**Kick-off memo: ground penetrating radar rover**

Our customers inspect bridge decks and pavements. Today a crew pushes radar carts up and down a closed lane all night. They want a driverless four-wheeled rover that surveys the lane by itself. We build to order, about 30 a year, each for a single customer. Parts and making should stay below €30,000 a rover, and tooling for the whole product below €20,000.

**Survey**
- Cover a 3.3 m lane in three passes: at least 1.1 m between the outermost radar traces, with traces no more than 50 mm apart.
- Carry the antennas within 60 mm of the surface. They must pass a 20 mm raised joint without touching it. A harder knock must not wreck them.
- Move across to the next strip without turning round.
- Carry 5 kg of the customer's own instruments on each antenna array, and two road cameras of 0.3 kg that stow for transport.
- Hold a satellite antenna at least 1.2 m above the road.

**Driving**
- At least 1.5 m/s, and 8 hours on a charge. Our chargers are 48 V.
- Drive up the van's 10 degree ramp.

**Transport**
- Fit a van with 1.38 m between the wheel arches, 2.2 m of floor and a 1.6 m door. One person prepares it without tools.
- Weigh no more than 190 kg, so that two people can push it up the ramp with a flat battery.

**Surroundings and safety**
- Rain, spray, road salt, -10 to 40 °C; IP44.
- People work nearby. The stop function must not depend on the driving software. Powered moving parts must leave finger gaps to ISO 13854.

Processes and suppliers are open.

The designer's answer:

**Two rows of antennas**

The trace spacing settles the layout first. A bow tie antenna of useful size needs about 84 mm of width, so a single row gives a trace every 84 mm and misses the 50 mm limit. I use two rows, one ahead of the rover and one behind, with the rear one shifted by half a pitch. Together they sample every 42 mm. The outermost traces lie 651 mm either side of the centre line, 1,302 mm apart.

Rows that long don't fit between wheel arches, so each is split into two half booms that fold. Each half hangs from a vertical pivot near its middle, 384 mm from the centre line. A quarter turn lays it beside the wheels. The rover is then 1,226 mm wide and 1,815 mm long. Telescopic booms would also shorten, but they would need sliding joints between the antennas.

The housings must pass radar waves, which rules out metal. A PVC profile, 156 x 76 mm with 3 mm walls and a 5 mm roof, carries its own screw ports and grooves. One die serves all four halves. The board lies on foam under an aluminium hood lined with absorber.

**Sideways without steering**

Four steered wheels could change strips, but they add four drives and four kingpins, and the cost aim speaks against that. Mecanum wheels need only the four drive motors. I take a 330 mm wheel with eight rollers at 45 degrees. Each roller is a rubber barrel on a turned aluminium core. Turned lugs hold it between two laser-cut and milled side plates.

My design figure for mass is 150 kg. Adding up the groups gives about 170 kg, so I calculate with 170, or 417 N a wheel. The ramp asks 170 x 9.81 x sin 10° x 0.165 / 4 = 12 N m of each wheel. The 20 mm joint is worse: 417 N x 79 mm = 33 N m. A 400 W servo motor gives 1.27 N m, and a 30 to 1 planetary reducer makes that 38, or about 35 after losses. At 3,000 rpm the wheel turns at 100 rpm, or 1.73 m/s.

The wheel overhangs, and I don't want its load in the reducer. The shaft therefore runs in two 6005 bearings in a milled carrier. The weight puts about 417 x 142 / 49 = 1.2 kN on the outer one. The slanted rollers' side push, 212 N at rated torque, can add 212 x 165 / 49 = 0.7 kN. Together that is little for this size, rated at about 11 kN.

Mecanum wheels steer true only when all four touch. A rigid frame would leave one in the air, and a rocking axle would keep all four down but spring nothing. So each carrier slides 10 mm up and down on two 16 mm shafts, under two coil springs. Together they give 20 N/mm, and are squeezed by 14 mm as fitted: 280 N.

**Booms that ride, land and give way**

Fixed booms would strike the ramp. Folded, a front half reaches 594 mm ahead of the front axle, where a 10 degree ramp has risen 594 x tan 10° = 105 mm. So each row hangs on a lift with 33 mm of travel down and 50 up. Fully up, the wear strips at that end stand 117 mm above the road. Surveying, the housings are 40 mm up and the guide wheels at their ends 27.

The lift is a NEMA 17 stepper with a Tr8 x 2 screw, and the slide runs on two stainless miniature rails. Booms and yoke weigh about 150 N, and the customer's 5 kg makes it 199, against 260 N from the drive. A screw this shallow holds the load without a brake.

The slide only rests on the nut block, so a bump can lift the booms; I reckon with 50 mm. They then fall back onto a rubber buffer. If that gives 16 mm under booms and instruments, the peak is about 2 x 199 x 66 / 16 = 1.6 kN. This passes through the motor's mounting angle, which is why it is 5 mm steel. Ramped HDPE strips under the housings take what the guide wheels miss.

At each pivot, disc springs pull two hardened teeth into a notched ring. I estimate that the detent holds 22 N m and gives way near 33, which is about 90 N at the boom's end. A knock that way folds the boom. One the other way turns it 3 degrees onto a stop block. Either way a sensor stops the rover. The fold needs no tools.

Yokes are laser-cut and milled from 6061. The hangers are welded S355, because the rated push of the wheels, 4 x 35 / 0.165 = 848 N, can reach a boom's end. The motors' peak is twice that, so the drives' current must be capped or the hangers worked out for more.

**A hull without costly moulds**

At 30 a year the frame is sawn S235 tube with 1.5 mm walls, welded, with its screw holes drilled afterwards in one jig. Walls, end panels, tray and battery bridge are laser-cut 5052 sheet, bent where needed. Deck and lid are vacuum-formed ASA, which needs one cheap tool each; injection moulds of that size would exceed the tooling limit. Camera bezels and vent hoods are printed in PA12. Rubber treads and tyres need only small press moulds.

Each road camera sits on a tube pushed 280 mm by a stepper. It has 120 N available and little more than friction to overcome. A turned aluminium mast carries the satellite antenna.

Motors, reducers, bearings, rails, servo drives, battery, computer and radar controller are bought.

**Power, stopping and leads**

The battery holds 48 V x 50 Ah = 2.4 kWh, so eight hours allow 300 W on average. Electronics, fans and released brakes take about 140 W of that.

Two stop buttons feed a safety relay. It takes the supply off the spring-applied brakes and opens the drives' torque-off inputs, whatever the software does. A safety controller opens the same relay when a depth camera sees something in the way, a boom moves out of place or the radio stop is pressed.

Motor cables go through split grommets to servo drives beside the hull. Boom leads are clipped to the yoke, hang in a loop for lift and fold, and unplug at the hull. The cameras' leads run inside their arms.

**Building and opening it**

Frame first, then belly plate, side walls, end panels, drive modules and lifts. Deck, yokes and camera channels follow. Battery, power bridge and tray go down through the hatchway, then the lid and mast close it. Wheels and booms come last. The battery comes out the same way, after mast, lid, tray and bridge. That is slow, and I accept it because charging uses a socket at the rear. Filter mats come out after two screws.

**Against the brief**

The changes still asked for below aren't in the model yet. They and the buyer's answers to my two questions hold up its release.

- Strip width: met, 1,302 mm of at least 1,100.
- Trace spacing: met at 42 mm over most of the width, missed at the middle. Each trace lies midway between two bow ties, so on each side the first is 105 mm out. With one more across the centre, two gaps of 105 mm remain. Closing them takes more antennas there, with their own lift and radar ports; whether they find room clear of the folding booms and within the van's 2.2 m is still to be checked. Does the buyer want these, or accept the gaps?
- Antenna height: met on a level road, 53 mm at the boards; missed over bumps, where the rover pitches on its springs and can add 20 mm or more. Lower booms would strike the joint, so I ask the buyer whether readings over bumps may exceed 60 mm.
- 20 mm joint: 7 mm of clearance under the guide wheels on paper; to be tested.
- Harder knocks: to be tested. The hangers don't survive a fixed obstacle at full speed; the depth cameras must prevent that.
- Sideways movement: the wheels do it, but near people it is missed, because only simple range sensors look that way. So far the rover may go sideways only slowly. Depth cameras must guard both sides too, right up to the boom ends, through a larger safety controller; where they can see past the camera arms is still to be worked out.
- Instruments: met at rest. The lifts bear them, 199 N of 260, and four M6 threads in each yoke's outer face hold them, two on either side of the lift. Landings wait for the thrust bearing named below. Cameras: met, 0.3 kg puts only about 3 MPa on each arm's tube, and they draw in 280 mm.
- Satellite antenna: met, tip at 1,368 mm, above 1,200.
- Speed: met, 1.73 m/s against 1.5. Eight hours: to be tested. Chargers: met, the battery is 48 V.
- Ramp: torque met, 12 of 35 N m. The folded booms clear it by only 12 mm; to be tried.
- Van: met, 1,226 x 1,815 x 1,368 mm within 1,380 x 2,200 x 1,600; the booms fold by hand.
- Mass: about 170 kg by estimate; to be weighed. Pushing with the brakes released: to be tested. Missed if the battery dies with the lifts down: the folded booms, 34 mm up, then strike the ramp. The release socket must feed the lifts too, or a latch must hold booms raised by hand.
- Stop function: met by its wiring, independent of the driving software; stopping distance to be tested.
- Finger gaps, at least 25 mm: met as drawn at the lifts, 26 mm above the yoke and 63 below it at the ends of its travel. Met on paper under the bare booms, just missed with instruments on them: the lifts' lower stops are at survey height, which leaves 60 - 33 = 27 mm under the guide wheels; 70 mm of travel would press them onto the road. Met by the nominal sizes between the wheels' treads and the hull: a straight deck edge at 338 mm would leave 8 mm, so the deck is arched over each wheel, up to 330 + 10 + 26 = 366 mm, and panels, sills and bay walls stand 26 mm clear too. The tightest of these gaps have only 1 or 2 mm in hand, which the welded frame, formed deck and rubber stops can use up; 10 kg of instruments alone lower the booms by 98 / 80 = 1.2 mm on the wheels' springs and by about 3 x 49 / 150 = 1 mm on the lifts' buffers, which leaves just under 25 mm below the guide wheels. A tolerance sum must show how far to widen slots and arches and raise the lower stops. Missed between the treads and the fold stops: at survey height a stop's lower edge is 181.5 mm ahead of the axle and, with the wheel 10 mm up on its springs, 45.5 mm above it, which leaves √(181.5² + 45.5²) - 165 = 22 mm. A bevel 4 mm deep and 12 mm high at both ends of each stop's bar, on the side toward the wheel, must make that 25 mm. Missed at the wheels' flanks, whose screw heads pass 8 mm from the drive modules' covers and 12 mm from the folded booms; guards or more room there are still to be worked out. Missed at the camera arms, whose carriages run up to their stops in open grooves. Each groove needs a fixed cover. Drawn in, the cameras and the collars on their arms must stay 25 mm clear of it and of the deck; the cameras now pass 20 mm above the deck and stop 16 mm from its sloping skirt.
- IP44 and temperature: to be tested. Road salt: not shown. The rollers' 6900 bearings stand in the spray with no seals specified; they must become sealed stainless ones, then pass a salt spray test.
- Cost: not costed, neither the €30,000 a rover nor the €20,000 of tooling; quotes for parts, die and moulds must settle both. Four motors instead of eight, formed covers, sheet and tube serve it.

Two more weak spots: the suspension's worst ball bush carries an estimated 1,000 N against a rating of 1,230, and the lift stepper's own bearing feels each landing. Both go on the test list, but 1.6 kN is six times the lift drive's rated 260 N, so its screw first needs a thrust bearing of its own.

design.py (build123d, millimetres) builds the pieces and their assembly, and ends with product, the parts list, where each made piece names the folder of its shop programs. Its other words: bodies: what moves as one, the first standing still; joins: how the copies of a body hold; joints: a tree, each at 0 in the pose drawn; stops: copies that meet at the end of a range; couples: gears, screws, belts and cables; followers: pushed along until they touch; rolls: how it runs on the floor; springs: their two ends; cables: drawn only; order: each copy with the way it comes from, and how far; show: about six seconds of the product at work; along: threaded on before the wire is fixed; yearly: how many are made in a year; spec: the ratings, loads, sizes and flows of such a product; drives: what moves each axis; tools: tool points with their payload. Part 1 of 5:

FILE: design.py
"""Ground penetrating radar rover on four Mecanum wheels. The front is at -x."""

import math
from functools import cache

from build123d import *


# Standard parts
PITCH = {3: 0.5, 4: 0.7, 5: 0.8, 6: 1, 8: 1.25, 10: 1.5, 16: 1.5}  # M16 is the bulkhead sockets' fine thread
CLEAR = {3: 3.4, 4: 4.5, 5: 5.5, 6: 6.6, 8: 9}
FRAME_CLEAR = {5: 6.5, 6: 9, 8: 11}  # in the panels that lie on the welded frame
CAP_HEAD = {3: (5.5, 2.5), 4: (7, 3), 5: (8.5, 4), 6: (10, 5), 8: (13, 6)}  # ISO 4762: head, key
BUTTON_HEAD = {3: (5.7, 1.65, 2), 4: (7.6, 2.2, 2.5), 5: (9.5, 2.75, 3), 6: (10.5, 3.3, 4), 8: (14, 4.4, 5)}  # ISO 7380: head, height, key
SHOULDER_SCREW = {8: (6, 11, 13, 5.5, 4), 12: (10, 16, 18, 9, 6)}  # ISO 7379: thread, its length, head, its height, key
CLINCH = {4: (5.4, 7.9, 2), 5: (6.4, 8.7, 2), 6: (8.7, 11, 4)}  # hole, body, height
RIVET_HOLE, RIVET_HEAD, RIVET_LENGTH, RIVET_THREAD = 7, 8, 9.8, 5.5  # M5 blind rivet nut
ROLLER_BEARING = (10, 22, 6)  # 6900
WHEEL_BEARING = (25, 47, 12)  # 6005
JOURNAL_FIT, SEAT_FIT, SLIP_FIT = 0.006, -0.008, 0.022  # k5, N7, H7
BALL_BUSH = (16, 28, 70)  # LM16LUU
DOWEL = (4, 10)  # ISO 2338
SEAL_D, SEAL_W = 40, 7
BULKHEAD_D, BULKHEAD_HOLE, PLUG_D, PLUG_AXIS, PLUG_REACH = 16, 16.5, 18, 21, 24  # M16 sockets and their angled plugs
FAN, FAN_T, FAN_HOLES, FAN_BORE, FAN_HUB = 80, 25, 71.5, 76, 35  # 80 mm fan
GROMMET_HOLE, SMALL_GROMMET_HOLE, CONTROL_HOLE = 30, 16, 22.3  # the leads' plugs pass these holes
SHEET, PLATE, BELLY_T = 2, 3, 2.5  # covers; tray and bridge; floor
GASKET_T, GASKET_GAP = 3, 2  # foam gaskets are squeezed by a third
FOAM_T, FOAM_WIPE = 6, 2  # the grooves' foam, and how far the lid pushes its edge back
SEAL_WASHER = (5.3, 15, 1.2)
LEAD_IN = 0.5

# Mecanum wheel: z along the axle, from the wheel's middle
WHEEL_R, WHEELBASE, WHEEL_Y = 165, 670, 364
WHEEL_PHASE = {-1: 31, 1: 20}
ROLLERS, ROLLER_SLANT, ROLLER_CIRCLE = 8, 45, 132
ROLLER_LENGTH, ROLLER_END_R, TREAD_EDGE = 144, 24.4, 3
CORE_D, CORE_BORE = 28, 20
AXLE_COLLAR, AXLE_END, LUG_GAP, LUG_SOCKET = 13, 8, 2, 9
LUG_D, LUG_SPIGOT, LUG_THREAD = 20, 3, 10.5
LUG_OFFSET = ROLLER_CIRCLE * math.tan(math.pi / ROLLERS)
LUG_CIRCLE = math.hypot(ROLLER_CIRCLE, LUG_OFFSET)
LUG_FACE = ROLLER_LENGTH / 2 + LUG_GAP
DISC_R, DISC_BACK, DISC_WEB, DISC_RIM, DISC_FACE = 155, 61, 66, 69, 77
DISH_R, DISH_BACK_R = 110, 115
RIM_POCKET, RIM_POCKET_R, RIM_POCKET_CIRCLE = (28, 76, 5), 10, 134  # between the lugs, in the back of the rim
LUG_TOP = DISC_RIM + LUG_SPIGOT
HUB_FLANGE, HUB_FLANGE_T, HUB_WAIST, HUB_SPIGOT, HUB_END = 104, 12, 38, 44, 68
HUB_CIRCLE, HUB_SEAT, HUB_POCKET, SHAFT_CAP_T = 42, 58, 28, 5

# Frame of welded tube; its screw holes are drilled after welding, in one jig
TUBE, BEAM, TUBE_WALL, TUBE_R = 25, 50, 1.5, 4
FRAME_Y, FRAME_LOW, FRAME_TOP = 270, 65, 409
RAIL_ZS = (FRAME_LOW + TUBE / 2, FRAME_TOP - TUBE / 2)
UPRIGHT_Z, UPRIGHT_LENGTH = (FRAME_LOW + FRAME_TOP) / 2, FRAME_TOP - FRAME_LOW - 2 * TUBE
UPRIGHT_HOLES, MODULE_BOLT_X, LIFT_BOLT_Y = (130, 237, 344), 95, 100
RAIL_END = WHEELBASE / 2 + MODULE_BOLT_X + TUBE / 2
FRAME_X = RAIL_END + BEAM
CROSS_X, CROSS_HOLE_Y, BELLY_HOLE_Y = 130, 140, 180
WALL_SCREW_XS = (-400, -250, 250, 400)
HOOP_Y, LID_SCREW_Y, DRIVER_HOLE = 236, 190, 12
SLEEVE_D, SLEEVE_HOLE, SLEEVE_SEAM = 12, 12.2, 14
TOW_Y, TOW_SLEEVE_D, TOW_SLEEVE_HOLE, TOW_SLEEVE_SEAM = 150, 14, 14.2, 16

# Hull
HULL_X, HULL_Y, HULL_LOW, HULL_R = FRAME_X + SHEET, FRAME_Y + SHEET, FRAME_LOW - BELLY_T, 50
LEDGE_Y, LEDGE_CORNER, DECK_SCREW_Y, DECK_SCREW_XS = 362, 40, 345, (-260, 0, 260)
LOUVRES, LOUVRE_Y, LOUVRE_Z, LOUVRE_PITCH, LOUVRE_SIZE, LOUVRE_SLANT = 6, 176, 318, 20, (78, 8), 14
LOUVRE_PLATE_W, LOUVRE_PLATE_ZS, LOUVRE_SCREW_ZS = 94, (238, 404), (246, RAIL_ZS[1])  # it comes off to change the filter
HOOD_SIZE, HOOD_WALL, HOOD_FALL = (86, 126, 36), 2.5, 10  # inside, behind the louvres
HOOD_FAN_Y, FILTER_T, FILTER_SQUEEZE = (HOOD_SIZE[1] - FAN) / 2 - 1, 10, 1
HOOD_RIB, HOOD_RIB_PITCH = 4, 40
DRAIN_D, DRAIN_AT = 5, (425, 215)
END_TOP = FRAME_TOP + FOAM_WIPE - FOAM_T  # the deck laps over the end panels
END_SEAL_W, END_SEAL_T = 4, 4
BULKHEAD_AT, CONTROL_AT = (150, 225), (190, 135)  # (y, z) on the end panels
LIFT_CABLE_AT = (33, 360)
GROMMET_AT = (100, 345)  # (x, z) on the side walls
LANES = {"motor": (5, 5, 8), "encoder": (5, -5, 6), "stop": (-5, -5, 5), "feed": (-5, 5, 8)}  # (x, z, diameter) in that grommet; the feed is the supply in front, the CAN cable behind
SENSOR_CABLE_AT = (385, 372)
POD_X, POD_Y, POD_FLANGE, POD_ZS = 144, 420, 25, (66, 398)
PANEL_TOP, PANEL_SCREW_X, PANEL_SCREW_ZS, ARCH_R = 348, 129, (150, 314), 191  # round the treads a finger has 26 (ISO 13854)
SILL_X, SILL_TOP = 165, 118

# Deck shell and lid; a plan is (half length, half width, half nose, half side, corner radius)
SHELL, SHELL_DRAFT = 3, 3
DECK_PLAN, DECK_LOW, DECK_TOP, DECK_EDGE = (503, 430, 310, 383, 110), 338, FRAME_TOP + SHELL, 8
DECK_NOTCH_X, DECK_NOTCH_Y, DECK_NOTCH_R = HULL_X + 1, 228, 8
DECK_HOLE = 9  # in the sun the shell creeps 1.4 outward under its screws' washers
CABIN_PLAN, SHELF_Z, SKIRT_SPREAD, SKIRT_SLOPE, SKIRT_EDGE = (420, 300, 165, 312, 60), 481, 23, 14, 7
HATCHWAY_PLAN = (385, 238, 150, 315, 20)
COAMING_H, COAMING_W, COAMING_INSET = 12, 10, 10  # an upstand inside the lid's rim
LID_GAP, LID_GASKET_W, LID_GASKET_INSET = 3, 10, 1.2  # the lid is screwed to its hoops, and its rim stands clear of the shelf
LID_RIM = SHELF_Z + LID_GAP
LID_TOP, LID_EDGE, GROOVE_Y, GROOVE_TOP = 600, 12, 235, 522
STOP_BUTTON_AT, RESET_AT = (95, 545), (50, 568)  # (y, z) on the lid's rear, the release socket beside the reset button
EYE_Z, EYE_SIZE, EYE_WINDOW, EYE_DEPTH, EYE_CHIN, EYE_SCREW_AT = 505, (68, 66), (42, 44), 16, 9, (28, 12)
SENSOR_Z, SENSOR_SIZE = 374, (56, 22, 5)

# Mast
MAST_X, MAST_FOOT, MAST_FOOT_T, MAST_SCREW_AT = -CROSS_X, 90, 8, (16, 32)
MAST_LENGTH, MAST_DS, MAST_BORE, MAST_SPIGOT = 728, (56, 38), 33, 40
MAST_CABLE_HOLE, MAST_LID_HOLE, MAST_GASKET_BORE, CAP_D, CAP_H = 20, 25, 80, 50, 32

# Drive module: x along the side, y up, z outward from the frame's face
TRAVEL = 10
BRACKET_T, BRACKET_YS, BRACKET_W, BRACKET_DEPTH, BRACKET_EAR, BRACKET_EAR_YS = 4, (-65, 107), 152, 52, 107, (-55, 97)
GUIDE_D, GUIDE_X, GUIDE_Z = 16, 54, -30
CARRIER_SIZE, CARRIER_BACK, CARRIER_FRONT, SNOUT_D, SNOUT_END = (150, 72), -57, -3, 58, 16
BUMP_D, BUMP_T = 32, 5
BUMP_SLEEVE_D, BUMP_SLEEVE_BORE, BUMP_FLANGE_T = 34, 25, 3
BUMP_YS = (BRACKET_YS[0] + BUMP_T + TRAVEL, BRACKET_YS[1] - BUMP_T - TRAVEL)  # the sleeve's ends
COVER_SIZE, COVER_RIM, SHUTTER_D, SHUTTER_T = (231, 206), 6.5, 112, 3
COVER_Y = sum(BRACKET_YS) / 2
SPRING_D, SPRING_WIRE, SPRING_COILS, SPRING_FREE = 44, 4, 3.5, 82  # 20 N/mm a wheel
SPRING_LOW = CARRIER_SIZE[1] / 2 + BUMP_FLANGE_T
SPRING_FITTED = BRACKET_YS[1] - SPRING_LOW
SERVO_FLANGE, SERVO_PILOT, SERVO_PILOT_H, SERVO_CIRCLE, SERVO_SHAFT = 60, 50, 3, 70, 14  # 60 mm servo flange
REDUCER_LENGTH, REDUCER_SHAFT, REDUCER_KEY, MOTOR_LENGTH, RATIO = 75, 35, 25, 125, 30
MOTOR_Z = CARRIER_BACK - REDUCER_LENGTH
MOTOR_SOCKET_ZS = (-55, -110)  # power and brake; encoder
END_FLOAT = 0.2  # of the wheel bearings, between the reducer's pilot and the carrier's shoulder
PILOT_BORE, SOCKET_BORE = SERVO_PILOT + 0.3, SERVO_SHAFT + 0.05  # the reducer centres itself in the wheel shaft's E8 socket, then its screws are tightened
BEARING_ZS = (CARRIER_BACK + SERVO_PILOT_H + END_FLOAT, SNOUT_END - SEAL_W - 2 - WHEEL_BEARING[2])
WHEEL_Z = WHEEL_Y - FRAME_Y
SHAFT_COLLAR, SHAFT_SEAT, SHAFT_SOCKET, SOCKET_KEYWAY, SHAFT_THREAD = 30, 20, 37, 31, 21
SHAFT_SHOULDER = WHEEL_Z - HUB_END
SHAFT_END = SHAFT_SHOULDER + HUB_SEAT - 2
KEY_SIZE, KEY_SINK, KEY_RISE = (32, 6), 3.5, 2.8  # DIN 6885
KEY_Z = (SHAFT_SHOULDER + SHAFT_END) / 2

# Screw drives of the lifts and camera arms: NEMA 17 stepper, miniature 15 rail
STEPPER, STEPPER_LENGTH, STEPPER_HOLES, STEPPER_PILOT, SCREW_HEIGHT = 42.3, 48, 31, 22, 24
ROTOR_D, ROTOR_ZS = 26, (-34, -10)
NUT_CIRCLE, NUT_BARREL, NUT_FLANGE_T = 16, 10.2, 3.5
ANGLE_SIZE, ANGLE_T, ANGLE_W, ANGLE_SCREW_AT = (30, 45), 5, 42, (12, 20)  # bright, sharp-cornered steel angle; on a lift it takes the booms' landing
TRACK_W, TRACK_H, TRACK_PITCH, TRACK_SINK = 15, 10, 40, 4.5
TRUCK_SIZE, TRUCK_H, TRUCK_HOLES = (58.8, 32), 16, (25, 25)
POST_FLATS, POST_OFFSET = 7, 13

# Lift: x outward, z from the road
LIFT_RANGE, LIFT_Z, LIFT_SCREW, LIFT_LEAD = (-33, 50), 232, 230, 2  # the lower stop is at survey height, so that a finger fits under the guide wheels
LIFT_PLATE_T, LIFT_TRACK_Y, LIFT_TRACK, LIFT_MOTOR_Z = 8, 62, 260, 350
LIFT_TRUCK_ZS, LIFT_WINDOW, LIFT_WINDOW_AT = (228, 298), (36, 180), (92, 237)
LIFT_TRACK_Z = 253
LIFT_FACE = HULL_X + LIFT_PLATE_T
SLIDE_SIZE, SLIDE_ARM, YOKE_SCREW_AT = (28, 160, 44), (36, 106), (LIFT_TRACK_Y, 11)
SLIDE_LOW = LIFT_Z - SLIDE_SIZE[2] / 2
LIFT_BUFFER, LIFT_BUFFER_SAG = (10.5, 25, 32), 3  # ISO 10069-1 rubber spring, free, and how far the booms' weight squeezes it
SLIDE_NOTCH, SLIDE_R = (48, LIFT_BUFFER[2] - LIFT_BUFFER_SAG), 10  # room for the buffer to bulge, and for the nut block to follow it
BLOCK_SIZE, BLOCK_TONGUE, BLOCK_PLAY = (44, 28, 10), 6, 0.3
CASE_W, CASE_ZS, CASE_DEPTH, CASE_R, CASE_SCREW_ZS = 244, (112, 405), 94, 3, (165, 375)
CASE_SLOT_XS, CASE_SLOT_TOP = (542, 578), 330  # at the ends of its travel the yoke leaves a finger 26 above and 63 below (ISO 13854)
HATCH_W, HATCH_ZS, HATCH_SCREW_AT = 232, (146, 320), (104, 75)
YOKE_T, YOKE_H, YOKE_KNEE, YOKE_END_ZS, YOKE_END, YOKE_OVERHANG = 20, 44, 135, (272, 306), 45, 22
CLIP_AT, CLIP_REACH, CLIP_BORE, CLIP_D, CLIP_TAB = (262, 273), 13, 8, 12.6, 1.8  # (y, z) on the yoke's back
INSTRUMENT_AT = ((180, 245), (240, 262))  # (y, z) on the yoke's outer face, for the customer's instruments
PIVOT_X, PIVOT_Y = LIFT_FACE + TRUCK_H + SLIDE_SIZE[0] + YOKE_T / 2, 384

# Hanger: x outward from the pivot, z from the road
STRUT, STRUT_SLOPE, NECK, FORK_TAIL, FORK_KNEE, WASHER_T = 14, 60, 22, 36, 27, 2.5
FORK_T, STRADDLE_PLAY = 24, 0.2  # ground on both faces, for the knob to slide on
DETENT_D, RING_T, STRADDLE = 44, 8, FORK_T + STRADDLE_PLAY
DOWEL_Y, DOWEL_RISE, DOWEL_HOLE, DOWEL_SOCKET = 16, 3.5, 8, (4.1, 4)  # in the yoke and in the ring
NOTCH_DEPTH, NOTCH_ANGLE, DETENT_RISE, TOOTH_GAP = 2, 120, 1.5, 0.5
FLANK = math.tan(math.radians(NOTCH_ANGLE / 2))
RING_TOP = YOKE_END_ZS[1] + RING_T
FORK_ZS = (YOKE_END_ZS[0] - WASHER_T - STRUT / 2, RING_TOP + 2 + STRUT / 2)
FORK_H, STOP_Z = FORK_ZS[1] - FORK_ZS[0] + STRUT, sum(FORK_ZS) / 2
CROTCH_Z, APEX_Z, TENON, TENON_PLAY = 246, 232, 18, 0.6
FOOT_T, FOOT_BEND, FOOT_W, FOOT_HEAD, FOOT_Y, FOOT_NOTCH = 12, 18, 26, 48, 62, 32
FOLD, GIVE = 90, 3  # a blow inboard of its pivot turns a half boom back by GIVE, which trips its sensor
STOP_DEPTH, STOP_BAR, STOP_BAR_H, STOP_STEM, STOP_STEM_H = 30, 16, FORK_H + 4, 60, 24
STOP_SCREW_YS, STOP_SCREW_SINK, STOP_RELIEF, STOP_RELIEF_R = (-26, -48), (15, 9), 10, 4
STOP_REACH = round(FORK_T / 2 * math.cos(math.radians(GIVE)) + FORK_TAIL * math.sin(math.radians(GIVE)), 1)
FOLD_SENSOR, FOLD_SENSOR_PITCH, FOLD_SENSOR_X = (8, 30), 1, 28  # it faces the fork's lower tail
PIVOT_D, PIVOT_LENGTH, KNOB_H = 12, 100, 14
DISC_SPRING, DISC_CONE, DISC_PAIRS = (12.2, 25, 0.9), 0.4, 10  # DIN 2093 B 25, and what is left of its cone in the notch
STACK_H = DISC_PAIRS * (2 * DISC_SPRING[2] + DISC_CONE)
STACK_Z = FORK_ZS[0] - STRUT / 2 - STACK_H
KNOB_Z = STACK_Z + PIVOT_LENGTH

# Half boom: x across, y outward, z from its underside
BOOM_OFFSET, BOOM_LOW, SURVEY_GAP = 150, 73, 40  # surveying, the lifts hold the booms this far above the road
BOOM_W, BOOM_H, BOOM_SHOULDER, BOOM_HEEL, BOOM_WALL, BOOM_ROOF = 156, 76, 45, 10, 3, 5
BOOM_CAP_T, INNER_CAP_T, BOOM_GAP, BOOM_TIP, BOOM_SEAM = 10, 6, 24, 748, (24, 1.2, 0.6)  # the seam is (z, width, depth)
BOW_TIES, BOW_TIE_PITCH = 8, 84
BOOM_END = BOOM_TIP - BOOM_CAP_T - PIVOT_Y
BOOM_START = BOOM_GAP / 2 + INNER_CAP_T - PIVOT_Y
REAR_START = BOOM_START + BOW_TIE_PITCH / 2  # the rear halves have room to swing past each other, and their traces fall between the front ones
PORTS, PORT_D, PORT_PILOT = ((-71.5, 20.1), (71.5, 20.1), (-20, 67.5), (20, 67.5)), 9, 2.8
CAP_SCREW_SINK = (7.5, 3)  # in the inner caps, so that no head meets the neighbour's when both halves give way
PAD_SIZE, NUT_BAR_SIZE, NUT_BAR_HOLE = (44, 180, 6), (30, 150, 12), BULKHEAD_D + 1
ROOF_SLEEVE, ROOF_SLEEVE_HOLE = (8.4, 14, BOOM_ROOF), 14.2
WEAR_X, WEAR_T, WEAR_TOP, WEAR_SOLE, WEAR_END_PLAY = 54, 6, 28, (-8, 3), 0.5  # a ramped strip under each heel
DOVETAIL, DOVETAIL_PLAY, DOVETAIL_BOSS = (10, 14, 3), 0.2, (19, 5.5)  # neck, head, height
WEEP_D, WEEP_XS = 4, (-67, -41, 41, 67)  # in the caps, level with the floor
ANTENNA_SIZE, CUSHION_W, CUSHION_T, BOARD_T = (146, BOW_TIES * BOW_TIE_PITCH), 76, 10, 1.6
CUSHION_LENGTH = BOOM_END - REAR_START  # foam takes up what the housing shrinks in the cold
SHIELD_W, SHIELD_H, SHIELD_T, SHIELD_SLOT, ABSORBER_T = 118, 32, 1, (16, 90), 20  # inside
GUIDE_WHEEL_AT, GUIDE_WHEEL_D, GUIDE_HUB_D, GUIDE_TYRE_W, GUIDE_HUB_W = (43, 23), 72, 42, 11, 13.8
HUB_BUSH, HUB_BUSH_FLANGE = (8, 10, 5.5), (15, 1)
FOOT_Z = BOOM_LOW + BOOM_H + PAD_SIZE[2] + FOOT_T / 2

# Camera arm: x as the robot's, z outward from the channel's web
CHANNEL_SIZE, CHANNEL_T, CHANNEL_BOLT, CHANNEL_BEVEL = (700, 52, 50), 4, 16, 39
CHANNEL_LOW, CHANNEL_GASKET_W = SHELF_Z + FOAM_T - FOAM_WIPE, 20
ARM_Z, CHANNEL_TOP = CHANNEL_LOW + CHANNEL_SIZE[1] / 2, CHANNEL_LOW + CHANNEL_SIZE[1]
PLUG_X = 330  # where the foam that closes the groove's ends begins
ARM_D, ARM_WALL, ARM_HEIGHT, ARM_TRAVEL = 16, 4, 39, 280
SLIDER_X, SLIDER_SIZE = -265, (59, 34, 35)
ARM_TRACK_X, ARM_TRACK, ARM_MOTOR_X, ARM_SCREW, ARM_LEAD = -117, 360, 108, 400, 8
ARM_CABLE_HOLES = ((-318, 0), (185, 0))
CAMERA_X, CAMERA_ZS, CAMERA_POD_D, CAMERA_D, CAMERA_LENGTH = -672, (446, 526), 38, 30, 50
CAMERA_TILT = 40  # its lens looks over the boom at the road ahead
ARM_LENGTH = SLIDER_X + SLIDER_SIZE[0] / 2 - CAMERA_X - CAMERA_D / 2
COLLAR_SIZE = (26, 10)

# Electrics
BATTERY_SIZE, BATTERY_SCREW_AT, BATTERY_HANDLE_Y = (200, 400, 200), (75, 211), 110
BATTERY_SOCKETS = [(x, 182, BATTERY_SIZE[2] + 12) for x in (-60, -20, 20, 60)]
BRIDGE_X, BRIDGE_FOOT, BRIDGE_SIZE, BRIDGE_TOP = 152, 116, (228, 320), 280
BRIDGE_FLANGE, BRIDGE_SCREW_AT = 102, (109, 90)  # the battery lifts out between the legs' flanges
TRAY_SIZE, TRAY_LIP, BUFFER_D, BUFFER_H = (540, 390), 20, 20, 15
TRAY_FAN_AT, TRAY_VENTS = (195, 142), [(195, -142), (-25, -38), (-25, 42)]
TRAY_TOP = FRAME_TOP + BUFFER_H + PLATE
BOARD_SIZE, BOARD_AT, STANDOFF_H = (110, 160), (-25, 0), 10
BOARD_HOLES = [(x, y) for x in (-50, 50) for y in (-75, 0, 75)]
BOARD_PLUG_X, BOARD_PLUG_PITCH = 39, 18
BOARD_ROWS = (("left CAN", "front left range", "front lift", "trigger", "supply", "front right range", "right CAN"),
              ("left arm", "rear left range", "relay", "host", "rear lift", "rear right range", "right arm"))
BOARD_PLUGS = {name: (s * BOARD_PLUG_X, BOARD_PLUG_PITCH * (k - 3)) for s, row in zip((-1, 1), BOARD_ROWS) for k, name in enumerate(row)}
EAR, SOCKET_SIZE, SOCKET_PITCH = 14, (10, 12, 8), 16
# name: (length, width, height), place, sockets
POWER_UNITS = {
    "Fuse holder": ((50, 30, 30), (-65, 130), 2),
    "Bus block": ((120, 30, 25), (0, 70), 7),
    "Contactor": ((98, 45, 60), (42, 125), 6),
    "Precharge resistor": ((50, 20, 16), (-50, -78), 1),
    "Inertial unit": ((40, 40, 20), (-50, -42), 1),
    "Safety relay": ((162, 45, 45), (0, 10), 10),
    "Aux converter": ((66, 60, 30), (50, -55), 2),
    "Computer converter": ((66, 60, 30), (50, -122), 4),
    "Radar converter": ((66, 60, 30), (-50, -122), 2),
}
TRAY_UNITS = {
    "Computer": ((160, 190, 60), (160, 0), 11),
    "Radar controller": ((130, 170, 55), (-180, 0), 7),
    "Satellite receiver": ((100, 70, 35), (0, 140), 2),
    "Router": ((100, 70, 30), (0, -140), 1),
    "Safety controller": ((88, 90, 35), (-200, 142), 9),
    "Radio stop": ((80, 60, 30), (-200, -140), 1),
}
UNITS = POWER_UNITS | TRAY_UNITS
DRIVE_SIZE, DRIVE_AT, DRIVE_SOCKETS = (130, 100, 35), (65, 215), 7  # (x, z) on the side walls

BASE = (Align.CENTER, Align.CENTER, Align.MIN)
TOP = (Align.CENTER, Align.CENTER, Align.MAX)
X, Y, Z = Vector(1, 0, 0), Vector(0, 1, 0), Vector(0, 0, 1)
FLIP = Rot(180, 0, 0)
SIDES = (-1, 1)
CORNERS = [(sx, sy) for sx in SIDES for sy in SIDES]


# ---------------------------------------------------------------- features
def facing(points, normal, x_dir=None):
    """Places on a face, their z pointing out of it."""
    return [Plane(origin=p, x_dir=x_dir, z_dir=normal).location for p in points]


def four(a, b, z=0):
    return [(i * a, j * b, z) for i, j in CORNERS]


def ring(radius, count, z=0, start=0):
    turns = [math.radians(start + 360 * k / count) for k in range(count)]
    return [(radius * math.cos(a), radius * math.sin(a), z) for a in turns]


def drill(places, d, depth):
    with Locations(*places):
        Cylinder(d / 2, depth, align=TOP, mode=Mode.SUBTRACT)


def tap(places, d, depth):
    """A blind thread, drilled three pitches deeper."""
    drill(places, d, depth)
    drill(places, round(d - PITCH[d] + 0.01, 1), depth + 3 * PITCH[d])


def seat_holes(places, d, depth):
    """With a flat floor and a lead-in."""
    drill(places, d, depth)
    with Locations(*places):
        Cone(d / 2, d / 2 + LEAD_IN, LEAD_IN, align=TOP, mode=Mode.SUBTRACT)


def sunk_holes(places, d=RIVET_HOLE, rim=RIVET_HEAD):
    """Countersunk, through one wall of a tube."""
    with Locations(*places):
        CounterSinkHole(d / 2, rim / 2, TUBE_WALL, 90)


def turned(*steps):
    """The half section of a round piece from (diameter, z) or (diameter, z, chamfer)."""
    with BuildSketch(Plane.XZ) as section:
        with BuildLine():
            Polyline(*[(s[0] / 2, s[1]) for s in steps], close=True)
        make_face()
        for d, z, size in (s for s in steps if len(s) == 3):
            chamfer(section.vertices().sort_by_distance((d / 2, z, 0))[0], size)
    return section.sketch


def bent(plane, points, thickness, radius):
    """The section of bent sheet whose middle runs through the points."""
    with BuildSketch(plane) as section:
        with BuildLine():
            FilletPolyline(*points, radius=radius + thickness / 2)
        trace(line_width=thickness)
    return section.sketch


def octagon(sizes, z, inset=0):
    """An eight-sided outline with round corners, drawn smaller all round by inset."""
    x, y, nose, side, radius = sizes
    with BuildSketch(Plane.XY.offset(z)) as outline:
        Polygon((x, -nose), (x, nose), (side, y), (-side, y), (-x, nose), (-x, -nose), (-side, -y), (side, -y), align=None)
        fillet(outline.vertices(), radius)
        if inset:
            offset(amount=-inset)
    return outline.sketch


def box_section(plane, width, height):
    with BuildSketch(plane) as section:
        RectangleRounded(width, height, TUBE_R)
        offset(amount=-TUBE_WALL, mode=Mode.SUBTRACT)
    return section.sketch


def slot_between(a, b, width):
    with Locations(((a[0] + b[0]) / 2, (a[1] + b[1]) / 2)):
        SlotCenterToCenter(math.dist(a, b), width, rotation=math.degrees(math.atan2(b[1] - a[1], b[0] - a[0])))


def snout_slot(mode):
    SlotCenterToCenter(2 * TRAVEL + 4, SNOUT_D + 3, rotation=90, mode=mode)


def drafted(height):
    return height * math.tan(math.radians(SHELL_DRAFT))


def on_lid(sx, y, z):
    """A place on the lid's front or rear face, its y upward."""
    normal = Vector(sx, 0, drafted(1))
    return facing([(sx * (CABIN_PLAN[0] - drafted(z - SHELF_Z)), y, z)], normal, Y * sx)[0]


def on_deck_corner(sx, sy):
    """The middle of one of the deck's four slanted corners."""
    x, y, nose, side, _ = DECK_PLAN
    out = Vector(sx, sy, 0).normalized()
    at = Vector(sx * (x + side) / 2, sy * (y + nose) / 2, SENSOR_Z) - out * drafted(SENSOR_Z - DECK_LOW)
    return facing([at], out + Z * drafted(1), Z.cross(out))[0]


def ears(size):
    return [(s * (size[0] + EAR) / 2, 0, 0) for s in SIDES]


def ears_of(units, z):
    return [(x + dx, y, z) for size, (x, y), _ in units.values() for dx, _, _ in ears(size)]


def sockets(size, count):
    """One or two rows of sockets on a unit's top, along its longer side."""
    way, across = (X, Y) if size[0] >= size[1] else (Y, X)
    rows = math.ceil(count * SOCKET_PITCH / max(size[:2]))
    each = math.ceil(count / rows)
    return [(way * (k % each - (each - 1) / 2) + across * (2 * (k // each) - rows + 1)) * SOCKET_PITCH + Z * (size[2] + SOCKET_SIZE[2]) for k in range(count)]


def track_holes(length):
    count = (length + TRACK_PITCH // 2) // TRACK_PITCH
    return [TRACK_PITCH * (k - (count - 1) / 2) for k in range(count)]


def strut_x(z):
    return FORK_KNEE + (FORK_ZS[1] - z) / math.tan(math.radians(STRUT_SLOPE))


# Split rubber grommets: hole, bore, lip, wall
GROMMET_LIP_T = 2.2
GROMMETS = {name: (SMALL_GROMMET_HOLE, 4, SMALL_GROMMET_HOLE + 3, wall) for name, wall in (("Sensor grommet", SHEET), ("Lift grommet", SHEET), ("Channel grommet", CHANNEL_T))}

# Holes that two pieces share
RAIL_NUTS = facing([(x, TUBE / 2, 0) for x in WALL_SCREW_XS], Y)
END_NUTS = facing([(BEAM / 2, s * LOUVRE_Y, 0) for s in SIDES], X)
LOWER_NUTS, UPPER_NUTS = (facing([(0, s * y, up * TUBE / 2) for s in SIDES], Z * up) for up, y in zip(SIDES, (BELLY_HOLE_Y, CROSS_HOLE_Y)))
POST_NUTS = facing([(0, TUBE / 2, ARM_Z - FRAME_TOP + s * CHANNEL_BOLT) for s in SIDES], Y)
LID_NUTS, MAST_NUTS = facing([(0, s * LID_SCREW_Y, TUBE / 2) for s in SIDES], Z), facing(four(*MAST_SCREW_AT, TUBE / 2), Z)
SLEEVE_HOLES = facing([(0, TUBE / 2, z - UPRIGHT_Z) for z in UPRIGHT_HOLES], Y)
TOW_HOLES = facing([(BEAM / 2, s * TOW_Y, 0) for s in SIDES], X)
SERVO_HOLES = ring(SERVO_CIRCLE / 2, 4, start=45)
MODULE_BOLTS = [(s * MODULE_BOLT_X, z - WHEEL_R, BRACKET_T) for s in SIDES for z in UPRIGHT_HOLES[:2]]
WALL_SCREWS = [(x, z) for x in WALL_SCREW_XS for z in RAIL_ZS]
END_SCREWS = [(s * LOUVRE_Y, z) for z in RAIL_ZS for s in SIDES]  # the upper two also hold the louvre plates
LOUVRE_NUTS = [(s * LOUVRE_Y, LOUVRE_SCREW_ZS[0]) for s in SIDES]
LIFT_BOLTS = [(s * LIFT_BOLT_Y, z) for s in SIDES for z in UPRIGHT_HOLES[::2]]
DRIVE_SCREWS = [(s * DRIVE_AT[0], DRIVE_AT[1] + dz) for s in SIDES for dz, _, _ in ears(DRIVE_SIZE)]
BELLY_SCREWS = four(CROSS_X, BELLY_HOLE_Y) + four(FRAME_X - BEAM / 2, BELLY_HOLE_Y)
HATCH_Z = sum(HATCH_ZS) / 2
HATCH_SCREWS = [(y, HATCH_Z + z) for y, z, _ in four(*HATCH_SCREW_AT)]
LIFT_TRACK_SCREWS = [(s * LIFT_TRACK_Y, LIFT_TRACK_Z + z) for s in SIDES for z in track_holes(LIFT_TRACK)]
POST_REACH = (TRUCK_SIZE[0] + POST_FLATS) / 2
LIFT_POSTS = [(s * (LIFT_TRACK_Y - POST_OFFSET), LIFT_TRUCK_ZS[1] + LIFT_RANGE[1] + POST_REACH) for s in SIDES]
SLIDE_SCREWS = [(s * LIFT_TRACK_Y + y, level - LIFT_Z + z) for s in SIDES for level in LIFT_TRUCK_ZS for z, y, _ in four(TRUCK_HOLES[0] / 2, TRUCK_HOLES[1] / 2)]
ARM_TRACK_SCREWS = [ARM_TRACK_X + x for x in track_holes(ARM_TRACK)]
ARM_POSTS = [(SLIDER_X - POST_REACH, POST_OFFSET), (SLIDER_X + ARM_TRAVEL + POST_REACH, POST_OFFSET)]
BOARD_SCREWS = [(BOARD_AT[0] + x, BOARD_AT[1] + y) for x, y in BOARD_HOLES]
FAN_SCREWS = four(FAN_HOLES / 2, FAN_HOLES / 2)
TRAY_FAN_SCREWS = [(TRAY_FAN_AT[0] + x, TRAY_FAN_AT[1] + y) for x, y, _ in FAN_SCREWS]
CONTROLS = [(s * CONTROL_AT[0], CONTROL_AT[1]) for s in SIDES]  # isolator, charge socket
LID_CONTROLS = [on_lid(1, s * y, z) for y, z in (STOP_BUTTON_AT, RESET_AT) for s in SIDES]  # two stop buttons, reset button, brake release socket
EYES = [on_lid(sx, 0, EYE_Z) for sx in SIDES]
FOLD_SENSOR_HOLES = facing([(STOP_REACH + STOP_BAR, z - STOP_Z, FOLD_SENSOR_X - YOKE_T / 2) for z in FORK_ZS], X)  # left and right use opposite ones


# ---------------------------------------------------------------- frame
def make_rail():
    with BuildPart() as rail:
        extrude(box_section(Plane.YZ, TUBE, TUBE), amount=RAIL_END, both=True)
        sunk_holes(RAIL_NUTS)
    return rail.part


def make_end_beam():
    with BuildPart() as beam:
        extrude(box_section(Plane.XZ, BEAM, TUBE), amount=FRAME_Y, both=True)
        for s in SIDES:  # mitred, to lie inside the hull's round corners
            split(bisect_by=Plane(origin=(-BEAM / 2, s * FRAME_Y, 0), z_dir=(1, s, 0)), keep=Keep.BOTTOM)
        sunk_holes(END_NUTS + LOWER_NUTS)
        sunk_holes(TOW_HOLES + [Rot(0, 0, 180) * hole for hole in TOW_HOLES], TOW_SLEEVE_HOLE, TOW_SLEEVE_SEAM)
    return beam.part


def make_cross_tube():
    with BuildPart() as tube:
        extrude(box_section(Plane.XZ, TUBE, TUBE), amount=FRAME_Y - TUBE, both=True)
        sunk_holes(LOWER_NUTS + UPPER_NUTS)
    return tube.part


def make_upright():
    with BuildPart() as upright:
        extrude(box_section(Plane.XY, TUBE, TUBE), amount=UPRIGHT_LENGTH / 2, both=True)
        sunk_holes(SLEEVE_HOLES + [Rot(0, 0, 180) * hole for hole in SLEEVE_HOLES], SLEEVE_HOLE, SLEEVE_SEAM)  # the sleeves' welds are dressed flush
    return upright.part


def tapped_sleeve(d, length, thread):
    with BuildPart() as sleeve:
        Cylinder(d / 2, length, align=TOP)
        drill([(0, 0, 0)], thread, length)
    return sleeve.part


def make_frame_sleeve():
    """The bolts of a drive module or a lift go into these from outside."""
    return tapped_sleeve(SLEEVE_D, TUBE, 6)


def make_tow_sleeve():
    return tapped_sleeve(TOW_SLEEVE_D, BEAM, 8)


def make_hoop_post():
    with BuildPart() as post:
        extrude(box_section(Plane.XY, TUBE, TUBE), amount=LID_TOP - SHELL - TUBE - FRAME_TOP)
        sunk_holes(POST_NUTS)
    return post.part


def make_hoop_beam():
    with BuildPart() as beam:
        extrude(box_section(Plane.XZ, BEAM, TUBE), amount=HOOP_Y, both=True)
        sunk_holes(LID_NUTS + MAST_NUTS)
        drill([(0, s * CROSS_HOLE_Y, TUBE / 2) for s in SIDES], DRIVER_HOLE, TUBE)  # the driver reaches the tray's screws
        drill([(0, 0, TUBE / 2)], BULKHEAD_HOLE, TUBE)
    return beam.part


# ---------------------------------------------------------------- hull
def make_belly_plate():
    with BuildPart() as plate:
        with BuildSketch():
            RectangleRounded(2 * FRAME_X, 2 * FRAME_Y, HULL_R - SHEET)
            with Locations(*BELLY_SCREWS):
                Circle(FRAME_CLEAR[5] / 2, mode=Mode.SUBTRACT)
            with Locations(*four(*BATTERY_SCREW_AT)):
                Circle(CLINCH[6][0] / 2, mode=Mode.SUBTRACT)
            with Locations(*four(*DRAIN_AT)):
                Circle(DRAIN_D / 2, mode=Mode.SUBTRACT)
        extrude(amount=BELLY_T)
    return plate.part


def make_side_wall():
    """Its inner face lies at y = 0; the ledge at its top roofs the wheels and carries the deck."""
    mid, ledge = SHEET / 2, LEDGE_Y - FRAME_Y
    with BuildPart() as wall:
        extrude(bent(Plane.YZ, [(mid, HULL_LOW), (mid, FRAME_TOP - mid), (ledge, FRAME_TOP - mid)], SHEET, SHEET), amount=RAIL_END, both=True)
        chamfer(wall.edges().filter_by(Axis.Z).group_by(Axis.Y)[-1], LEDGE_CORNER)
        with BuildSketch(Plane.XZ):
            with Locations(*[(s * WHEELBASE / 2, WHEEL_R + sum(BRACKET_YS) / 2) for s in SIDES]):  # windows for the drive modules
                RectangleRounded(BRACKET_W + 2, BRACKET_YS[1] - BRACKET_YS[0] + 2 * BRACKET_T + 12, 2)
            with Locations(*[(s * (RAIL_END + WHEELBASE / 2 - BRACKET_EAR) / 2, WHEEL_R + sum(BRACKET_EAR_YS) / 2) for s in SIDES]):
                Rectangle(RAIL_END - WHEELBASE / 2 + BRACKET_EAR + 2, BRACKET_EAR_YS[1] - BRACKET_EAR_YS[0] + 2)
            for points, d in ((WALL_SCREWS, FRAME_CLEAR[5]), (DRIVE_SCREWS, CLINCH[4][0])):
                with Locations(*points):
                    Circle(d / 2)
            for (x, z), d in ((GROMMET_AT, GROMMET_HOLE), (SENSOR_CABLE_AT, SMALL_GROMMET_HOLE)):
                with Locations((-x, z), (x, z)):
                    Circle(d / 2)
        extrude(amount=-SHEET, mode=Mode.SUBTRACT)
        drill([(x, DECK_SCREW_Y - FRAME_Y, FRAME_TOP) for x in DECK_SCREW_XS], CLINCH[5][0], SHEET)
    return wall.part


def end_panel(control_holes):
    """Its inner face lies at x = 0; its wings are rolled round the hull's corners."""
    mid, y = SHEET / 2, FRAME_Y + SHEET / 2
    with BuildPart() as panel:
        extrude(bent(Plane.XY.offset(HULL_LOW), [(-BEAM, -y), (mid, -y), (mid, y), (-BEAM, y)], SHEET, HULL_R - SHEET), amount=END_TOP - HULL_LOW)
        with BuildSketch(Plane.YZ):
            mirrored = lambda at: [(s * at[0], at[1]) for s in SIDES]
            with Locations(*mirrored((LOUVRE_Y, LOUVRE_Z))):  # the filter mats go in by these windows
                RectangleRounded(*HOOD_SIZE[:2], 4)
            holes = [(END_SCREWS, FRAME_CLEAR[5]), (LIFT_BOLTS, FRAME_CLEAR[6]), (mirrored((TOW_Y, RAIL_ZS[0])), FRAME_CLEAR[8]), (mirrored(BULKHEAD_AT), BULKHEAD_HOLE),
                     (LOUVRE_NUTS, CLINCH[5][0]), ([LIFT_CABLE_AT], SMALL_GROMMET_HOLE)]
            for points, d in holes + [(CONTROLS, CONTROL_HOLE)] * control_holes:
                with Locations(*points):
                    Circle(d / 2)
        extrude(amount=SHEET, mode=Mode.SUBTRACT)
    return panel.part


def make_front_panel():
    return end_panel(control_holes=False)


def make_rear_panel():
    return end_panel(control_holes=True)


def make_corner_seal():
    """Lies on an end panel's top edge and fills the corner beside the mitred beam, against the wheels' spray; the deck presses it and slides on it"""
    with BuildPart() as seal:
        with BuildSketch():
            with Locations((SHEET, SHEET)):
                RectangleRounded(3 * BEAM, 3 * BEAM, HULL_R, align=Align.MAX)
            Polygon((SHEET, SHEET), (-BEAM, SHEET), (-BEAM, 0), (0, -BEAM), (SHEET, -BEAM), align=None, mode=Mode.INTERSECT)
        extrude(amount=FOAM_T)
    return seal.part


def make_end_seal():
    """Lies on an end panel's top edge between the corner seals; the deck's rounded lip presses into it"""
    with BuildPart() as seal:
        Box(END_SEAL_W, 2 * (FRAME_Y - BEAM), END_SEAL_T, align=BASE)
    return seal.part


def make_louvre_plate():
    """Its two screws undone, the filter mat behind it pulls out. Turned over, it serves the other side; y is the height above the road."""
    low, high = LOUVRE_PLATE_ZS
    with BuildPart() as plate:
        with BuildSketch():
            with Locations((0, (low + high) / 2)):
                RectangleRounded(LOUVRE_PLATE_W, high - low, 4)
            with Locations((0, LOUVRE_Z)):
                with GridLocations(0, LOUVRE_PITCH, 1, LOUVRES):
                    SlotOverall(*LOUVRE_SIZE, rotation=LOUVRE_SLANT, mode=Mode.SUBTRACT)
            with Locations(*[(0, z) for z in LOUVRE_SCREW_ZS]):
                Circle(FRAME_CLEAR[5] / 2, mode=Mode.SUBTRACT)
        extrude(amount=SHEET / 2, both=True)
    return plate.part


def make_filter_mat():
    """Washable open foam, held between the louvre plate and the hood's ribs: it passes air and stops dust and spray"""
    with BuildPart() as mat:
        with BuildSketch():
            RectangleRounded(*HOOD_SIZE[:2], 4)
        extrude(amount=FILTER_T)
    return mat.part


def make_vent_hood():
    """Bonded behind the panel's window, at z = 0, with y upward. Air leaves high in its back; its floor leads water out through the lowest louvre"""
    width, height, depth = HOOD_SIZE
    back, low = depth + HOOD_WALL, -height / 2
    with BuildPart() as hood:
        for wall, mode in ((HOOD_WALL, Mode.ADD), (0, Mode.SUBTRACT)):
            with BuildSketch(Plane.YZ):
                Polygon((low - wall, 0), (height / 2 + wall, 0), (height / 2 + wall, depth + wall), (low + HOOD_FALL - wall, depth + wall), (low - wall, FILTER_T), align=None)
            extrude(amount=width / 2 + wall, both=True, mode=mode)
        seat = FILTER_T - SHEET - FILTER_SQUEEZE
        with Locations((0, 0, seat)):
            with GridLocations(width - HOOD_RIB, HOOD_RIB_PITCH, 2, 3):
                Box(HOOD_RIB, HOOD_WALL, depth - seat, align=BASE)
        screws = [(x, HOOD_FAN_Y + y, back) for x, y, _ in FAN_SCREWS]
        with Locations(*screws):
            Cylinder(4.5, 10, align=TOP)
        drill(screws, PORT_PILOT, 10)
        drill([(0, HOOD_FAN_Y, back)], FAN_BORE, HOOD_WALL)
    return hood.part


def make_pod_wall():
    """Closes one end of the bay between the wheels; its flange takes the white panel."""
    mid, depth = SHEET / 2, POD_Y - HULL_Y
    with BuildPart() as wall:
        extrude(bent(Plane.XY, [(-mid, 0), (-mid, depth - mid), (-POD_FLANGE, depth - mid)], SHEET, SHEET), amount=(POD_ZS[1] - POD_ZS[0]) / 2, both=True)
        drill(facing([(PANEL_SCREW_X - POD_X, depth, z - sum(POD_ZS) / 2) for z in PANEL_SCREW_ZS], Y), CLINCH[4][0], SHEET)
    return wall.part


def arches():
    """Their middles reach as far up as the axles travel."""
    with BuildSketch(Plane.XZ) as sketch:
        with Locations(*[(s * WHEELBASE / 2, WHEEL_R) for s in SIDES]):
            SlotCenterToCenter(2 * TRAVEL, 2 * ARCH_R, rotation=90)
    return sketch.sketch


def make_sill():
    """The inner face of its lip lies at y = 0."""
    mid = SHEET / 2
    with BuildPart() as sill:
        extrude(bent(Plane.YZ, [(HULL_Y - POD_Y, HULL_LOW + mid), (mid, HULL_LOW + mid), (mid, SILL_TOP)], SHEET, SHEET), amount=SILL_X, both=True)
        extrude(arches(), amount=-SHEET, mode=Mode.SUBTRACT)
    return sill.part


def make_side_panel():
    reach = WHEELBASE / 2 - math.sqrt(ARCH_R**2 - (DECK_LOW - SHELL - WHEEL_R - TRAVEL) ** 2)
    with BuildPart() as panel:
        with BuildSketch(Plane.XZ):
            with Locations((0, SILL_TOP + 0.5)):
                Rectangle(2 * reach, PANEL_TOP - SILL_TOP, align=(Align.CENTER, Align.MIN))
            with Locations(*[(s * PANEL_SCREW_X, z) for s in SIDES for z in PANEL_SCREW_ZS]):
                Circle(CLEAR[4] / 2, mode=Mode.SUBTRACT)
        extrude(amount=-SHEET)
        extrude(arches(), amount=-SHEET, mode=Mode.SUBTRACT)
    return panel.part


@cache
def deck_body(wall=0, below=0):
    """Band, deck and sloping skirt as one solid; with a wall, the room inside."""
    slope = math.radians(SKIRT_SLOPE)
    with BuildPart() as body:
        extrude(octagon(DECK_PLAN, DECK_LOW - below, wall - drafted(below)), amount=DECK_TOP - DECK_LOW - wall + below, taper=SHELL_DRAFT)
        fillet(body.edges().group_by(Axis.Z)[-1], DECK_EDGE - wall)
        extrude(octagon(CABIN_PLAN, DECK_TOP - wall, wall * (1 / math.cos(slope) - math.tan(slope)) - SKIRT_SPREAD), amount=SHELF_Z - DECK_TOP, taper=SKIRT_SLOPE)
        fillet(body.edges().group_by(Axis.Z)[-1], SKIRT_EDGE - wall)
        deck = body.faces().filter_by(Plane.XY).sort_by(Axis.Z)[1]
        fillet(deck.inner_wires()[0].edges(), SKIRT_EDGE + wall)
    return body.part


def make_deck_shell():
    with BuildPart() as shell:
        add(deck_body())
        add(deck_body(SHELL), mode=Mode.SUBTRACT)
        extrude(octagon(HATCHWAY_PLAN, SHELF_Z), amount=-SHELL, mode=Mode.SUBTRACT)
        with BuildSketch(Plane.XY.offset(DECK_LOW)):  # the end panels show here
            with Locations(*[(s * (DECK_NOTCH_X + DECK_NOTCH_R + 1), 0) for s in SIDES]):
                RectangleRounded(2 * DECK_NOTCH_R + 2, 2 * DECK_NOTCH_Y, DECK_NOTCH_R)
        extrude(amount=DECK_TOP - DECK_LOW, mode=Mode.SUBTRACT)
        extrude(arches(), amount=DECK_PLAN[1] + 1, both=True, mode=Mode.SUBTRACT)
        drill([(x, s * DECK_SCREW_Y, DECK_TOP) for x in DECK_SCREW_XS for s in SIDES], DECK_HOLE, SHELL)
        drill([on_deck_corner(*corner) for corner in CORNERS], SMALL_GROMMET_HOLE, SHELL + 1)
    return shell.part


@cache
def lid_body(wall=0, below=0):
    with BuildPart() as body:
        extrude(octagon(CABIN_PLAN, SHELF_Z - below, wall - drafted(below)), amount=LID_TOP - SHELF_Z - wall + below, taper=SHELL_DRAFT)
        fillet(body.edges().group_by(Axis.Z)[-1], LID_EDGE - wall)
    return body.part

def make_lid():
    with BuildPart() as lid:
        add(lid_body(below=-LID_GAP))
        add(lid_body(SHELL), mode=Mode.SUBTRACT)
        with Locations(*[(0, s * (GROOVE_Y + BEAM), SHELF_Z) for s in SIDES]):  # the camera arms' grooves
            Box(2 * CABIN_PLAN[0], 2 * BEAM, GROOVE_TOP - SHELF_Z, align=BASE, mode=Mode.SUBTRACT)
        drill(four(CROSS_X, LID_SCREW_Y, LID_TOP) + [(MAST_X + x, y, LID_TOP) for x, y, _ in four(*MAST_SCREW_AT)], CLEAR[6], SHELL)
        drill([(MAST_X, 0, LID_TOP)], MAST_LID_HOLE, SHELL)
        drill(LID_CONTROLS, CONTROL_HOLE, SHELL + 1)
        drill(EYES, SMALL_GROMMET_HOLE, SHELL + 1)
        drill([eye * Pos(s * EYE_SCREW_AT[0], EYE_SCREW_AT[1]) for eye in EYES for s in SIDES], CLEAR[4], SHELL + 1)
    return lid.part


def cabin_strip(inset, width, half_length):
    """Follows one end of the cabin's outline, from one arm channel to the other."""
    with BuildPart() as strip:
        with BuildSketch():
            add(octagon(CABIN_PLAN, 0, inset))
            add(octagon(CABIN_PLAN, 0, inset + width), mode=Mode.SUBTRACT)
            Rectangle(CABIN_PLAN[0], 2 * half_length, align=(Align.MIN, Align.CENTER), mode=Mode.INTERSECT)
        extrude(amount=COAMING_H)
    return strip.part


def make_coaming():
    """Solvent-bonded to the shelf, it keeps water from the hatchway; its ends press into the groove plugs"""
    return cabin_strip(COAMING_INSET, COAMING_W, HOOP_Y - FOAM_T + FOAM_WIPE)


def make_lid_gasket():
    """Glued round a coaming. The lid's wall squeezes it sideways, from 10 to 7, however high the lid stands"""
    return cabin_strip(LID_GASKET_INSET, LID_GASKET_W, HOOP_Y - FOAM_T)


def make_channel_gasket():
    """Lies on the shelf under an arm channel, from its back at y = 0"""
    end, bevel = CHANNEL_SIZE[0] / 2, CHANNEL_GASKET_W * math.tan(math.radians(CHANNEL_BEVEL))
    with BuildPart() as gasket:
        with BuildSketch():
            Polygon((-end, 0), (end, 0), (end - bevel, CHANNEL_GASKET_W), (bevel - end, CHANNEL_GASKET_W), align=None)
        extrude(amount=FOAM_T)
    return gasket.part


def make_groove_seal():
    """Lies on an arm channel and presses on the lid's wall."""
    with BuildPart() as seal:
        with BuildSketch():
            add(octagon(CABIN_PLAN, 0, SHELL - FOAM_WIPE + drafted(CHANNEL_TOP + FOAM_T - SHELF_Z)))
            with Locations((0, HOOP_Y - FOAM_T)):
                Rectangle(2 * CABIN_PLAN[0], CABIN_PLAN[1], align=(Align.CENTER, Align.MIN), mode=Mode.INTERSECT)
            Rectangle(2 * PLUG_X, 2 * HOOP_Y, mode=Mode.SUBTRACT)
        extrude(amount=FOAM_T)
    return seal.part


def make_groove_plug():
    """Closes the gap between a channel's end, the coaming and the lid's slanted wall; x = 0 is its inner end."""
    x, y, nose, side, _ = CABIN_PLAN
    slant, low, high = (x - side) / (y - nose), SHELF_Z - ARM_Z, CHANNEL_TOP - ARM_Z
    reach = lambda z: x - (HOOP_Y - nose) * slant - (SHELL - FOAM_WIPE + drafted(ARM_Z + z - SHELF_Z)) * math.hypot(1, slant) - PLUG_X
    with BuildPart() as plug:
        with BuildSketch(Plane.XZ):
            Polygon((0, low), (reach(low), low), (reach(high), high), (0, high), align=None)
        extrude(amount=FOAM_T / 2, both=True)
    return plug.part


def make_eye_bezel():
    """Frames a depth camera; its chin overhangs the sloping skirt."""
    chin = SHELF_Z - EYE_Z
    with BuildPart() as bezel:
        with BuildSketch():
            RectangleRounded(*EYE_SIZE, 14)
        extrude(amount=EYE_DEPTH)
        fillet(bezel.edges().group_by(Axis.Z)[-1], 4)
        with Locations((0, chin + 1, 0)):
            Box(*EYE_SIZE, EYE_CHIN, align=(Align.CENTER, Align.MAX, Align.MIN), mode=Mode.SUBTRACT)
        with BuildSketch():
            RectangleRounded(EYE_WINDOW[0] + 4.6, EYE_WINDOW[1] + 4.6, 6.3)
        extrude(amount=EYE_DEPTH - 2, mode=Mode.SUBTRACT)
        with BuildSketch():
            RectangleRounded(*EYE_WINDOW, 4)
        extrude(amount=EYE_DEPTH, mode=Mode.SUBTRACT)
        drill(facing([(s * EYE_SCREW_AT[0], EYE_SCREW_AT[1], 0) for s in SIDES], -Z), PORT_PILOT, 12)
    return bezel.part


# ---------------------------------------------------------------- mast
def make_mast_foot():
    top, spigot = MAST_FOOT_T + MAST_SPIGOT, MAST_BORE - 0.1
    with BuildPart() as foot:
        revolve(turned((MAST_CABLE_HOLE, 0), (MAST_GASKET_BORE, 0), (MAST_GASKET_BORE, GASKET_GAP), (MAST_FOOT, GASKET_GAP), (MAST_FOOT, MAST_FOOT_T, 1),
                       (spigot, MAST_FOOT_T), (spigot, top, 1), (MAST_CABLE_HOLE, top)), Axis.Z)
        drill(four(*MAST_SCREW_AT, MAST_FOOT_T), CLEAR[5], MAST_FOOT_T)
    return foot.part


def make_mast_gasket():
    with BuildPart() as gasket:
        Cylinder(MAST_FOOT / 2, GASKET_T, align=BASE)
        drill([(0, 0, GASKET_T)], MAST_GASKET_BORE, GASKET_T)
    return gasket.part


def make_mast():
    with BuildPart() as mast:
        revolve(turned((MAST_BORE, 0), (MAST_DS[0], 0), (MAST_DS[1], MAST_LENGTH), (MAST_BORE, MAST_LENGTH)), Axis.Z)
    return mast.part


# ---------------------------------------------------------------- wheel
def make_wheel_disc():
    with BuildPart() as disc:
        revolve(turned((HUB_SPIGOT, DISC_BACK), (2 * DISH_BACK_R, DISC_BACK), (2 * DISH_BACK_R, DISC_RIM), (2 * DISC_R, DISC_RIM), (2 * DISC_R, DISC_FACE, 2),
                       (2 * DISH_R, DISC_FACE, 2), (2 * DISH_R, DISC_WEB), (HUB_SPIGOT, DISC_WEB)), Axis.Z)
        drill(ring(LUG_CIRCLE, ROLLERS, DISC_FACE), CLEAR[6], DISC_FACE - DISC_RIM)
        seat_holes(facing(ring(LUG_CIRCLE, ROLLERS, DISC_RIM), -Z), LUG_D, LUG_SPIGOT)
        drill(ring(HUB_CIRCLE, 4, DISC_WEB, start=180 / ROLLERS), CLEAR[8], DISC_WEB - DISC_BACK)
        with BuildSketch(Plane.XY.offset(DISC_RIM)):
            with PolarLocations(RIM_POCKET_CIRCLE, ROLLERS, start_angle=180 / ROLLERS):
                RectangleRounded(*RIM_POCKET[:2], RIM_POCKET_R)
        extrude(amount=RIM_POCKET[2], mode=Mode.SUBTRACT)
    return disc.part


def make_wheel_hub():
    neck, spigot, floor = DISC_BACK - HUB_FLANGE_T, HUB_SPIGOT - 0.06, HUB_SEAT - HUB_END
    half = [(spigot, HUB_END, LEAD_IN), (spigot, DISC_BACK), (HUB_FLANGE, DISC_BACK), (HUB_FLANGE, neck), (HUB_WAIST, neck)]
    with BuildPart() as hub:
        revolve(turned(*[(d, -z, *edge) for d, z, *edge in half], *half[::-1], (HUB_POCKET, HUB_END), (HUB_POCKET, floor), (SHAFT_SEAT, floor), (SHAFT_SEAT, -HUB_END, LEAD_IN)), Axis.Z)
        with Locations((0, 0, -HUB_END)):
            Box(SHAFT_SEAT / 2 + KEY_RISE, KEY_SIZE[1], HUB_SEAT, align=(Align.MIN, Align.CENTER, Align.MIN), mode=Mode.SUBTRACT)
        for s in SIDES:
            drill(facing(ring(HUB_CIRCLE, 4, s * DISC_BACK, start=180 / ROLLERS), Z * s), 8, HUB_FLANGE_T)
    return hub.part


def make_roller_tread():
    """Its barrel follows the wheel's circle when it stands at 45 degrees."""
    end = ROLLER_LENGTH / 2
    with BuildPart() as tread:
        with BuildSketch(Plane.XZ) as section:
            with BuildLine():
                ThreePointArc((ROLLER_END_R, -end), (WHEEL_R - ROLLER_CIRCLE, 0), (ROLLER_END_R, end))
                Polyline((ROLLER_END_R, end), (CORE_D / 2, end), (CORE_D / 2, -end), (ROLLER_END_R, -end))
            make_face()
            fillet(section.vertices().group_by(Axis.X)[-1], TREAD_EDGE)
        revolve(axis=Axis.Z)
    return tread.part


def make_roller_core():
    end, seat, width = ROLLER_LENGTH / 2, ROLLER_BEARING[1] + SEAT_FIT, ROLLER_BEARING[2]
    half = [(CORE_D, end), (seat, end, LEAD_IN), (seat, end - width), (CORE_BORE, end - width)]
    with BuildPart() as core:
        revolve(turned(*half, *[(d, -z, *edge) for d, z, *edge in half[::-1]]), Axis.Z)
    return core.part


def make_roller_axle():
    """Its ends slip into the lugs, wet with jointing paste; the lugs so turn square to their pockets and come off by hand."""
    end, collar = LUG_FACE + LUG_SOCKET, ROLLER_LENGTH / 2 - ROLLER_BEARING[2]
    journal, pin = ROLLER_BEARING[0] + JOURNAL_FIT, AXLE_END - 0.05
    step = ROLLER_LENGTH / 2 - 0.2  # just inside the bearing, so that the lug clamps its inner ring
    half = [(0, end), (pin, end, LEAD_IN), (pin, step), (journal, step, 0.3), (journal, collar), (AXLE_COLLAR, collar)]
    with BuildPart() as axle:
        revolve(turned(*half, *[(d, -z, *edge) for d, z, *edge in half[::-1]]), Axis.Z)
    return axle.part


def lug_seat():
    """The slanted face of a lug, at the roller's axis; the lug's top lies at z = 0."""
    reach = LUG_FACE * math.sin(math.radians(ROLLER_SLANT))
    return Plane(origin=(reach - LUG_OFFSET, 0, reach - LUG_TOP), x_dir=Y, z_dir=(-1, 0, -1))
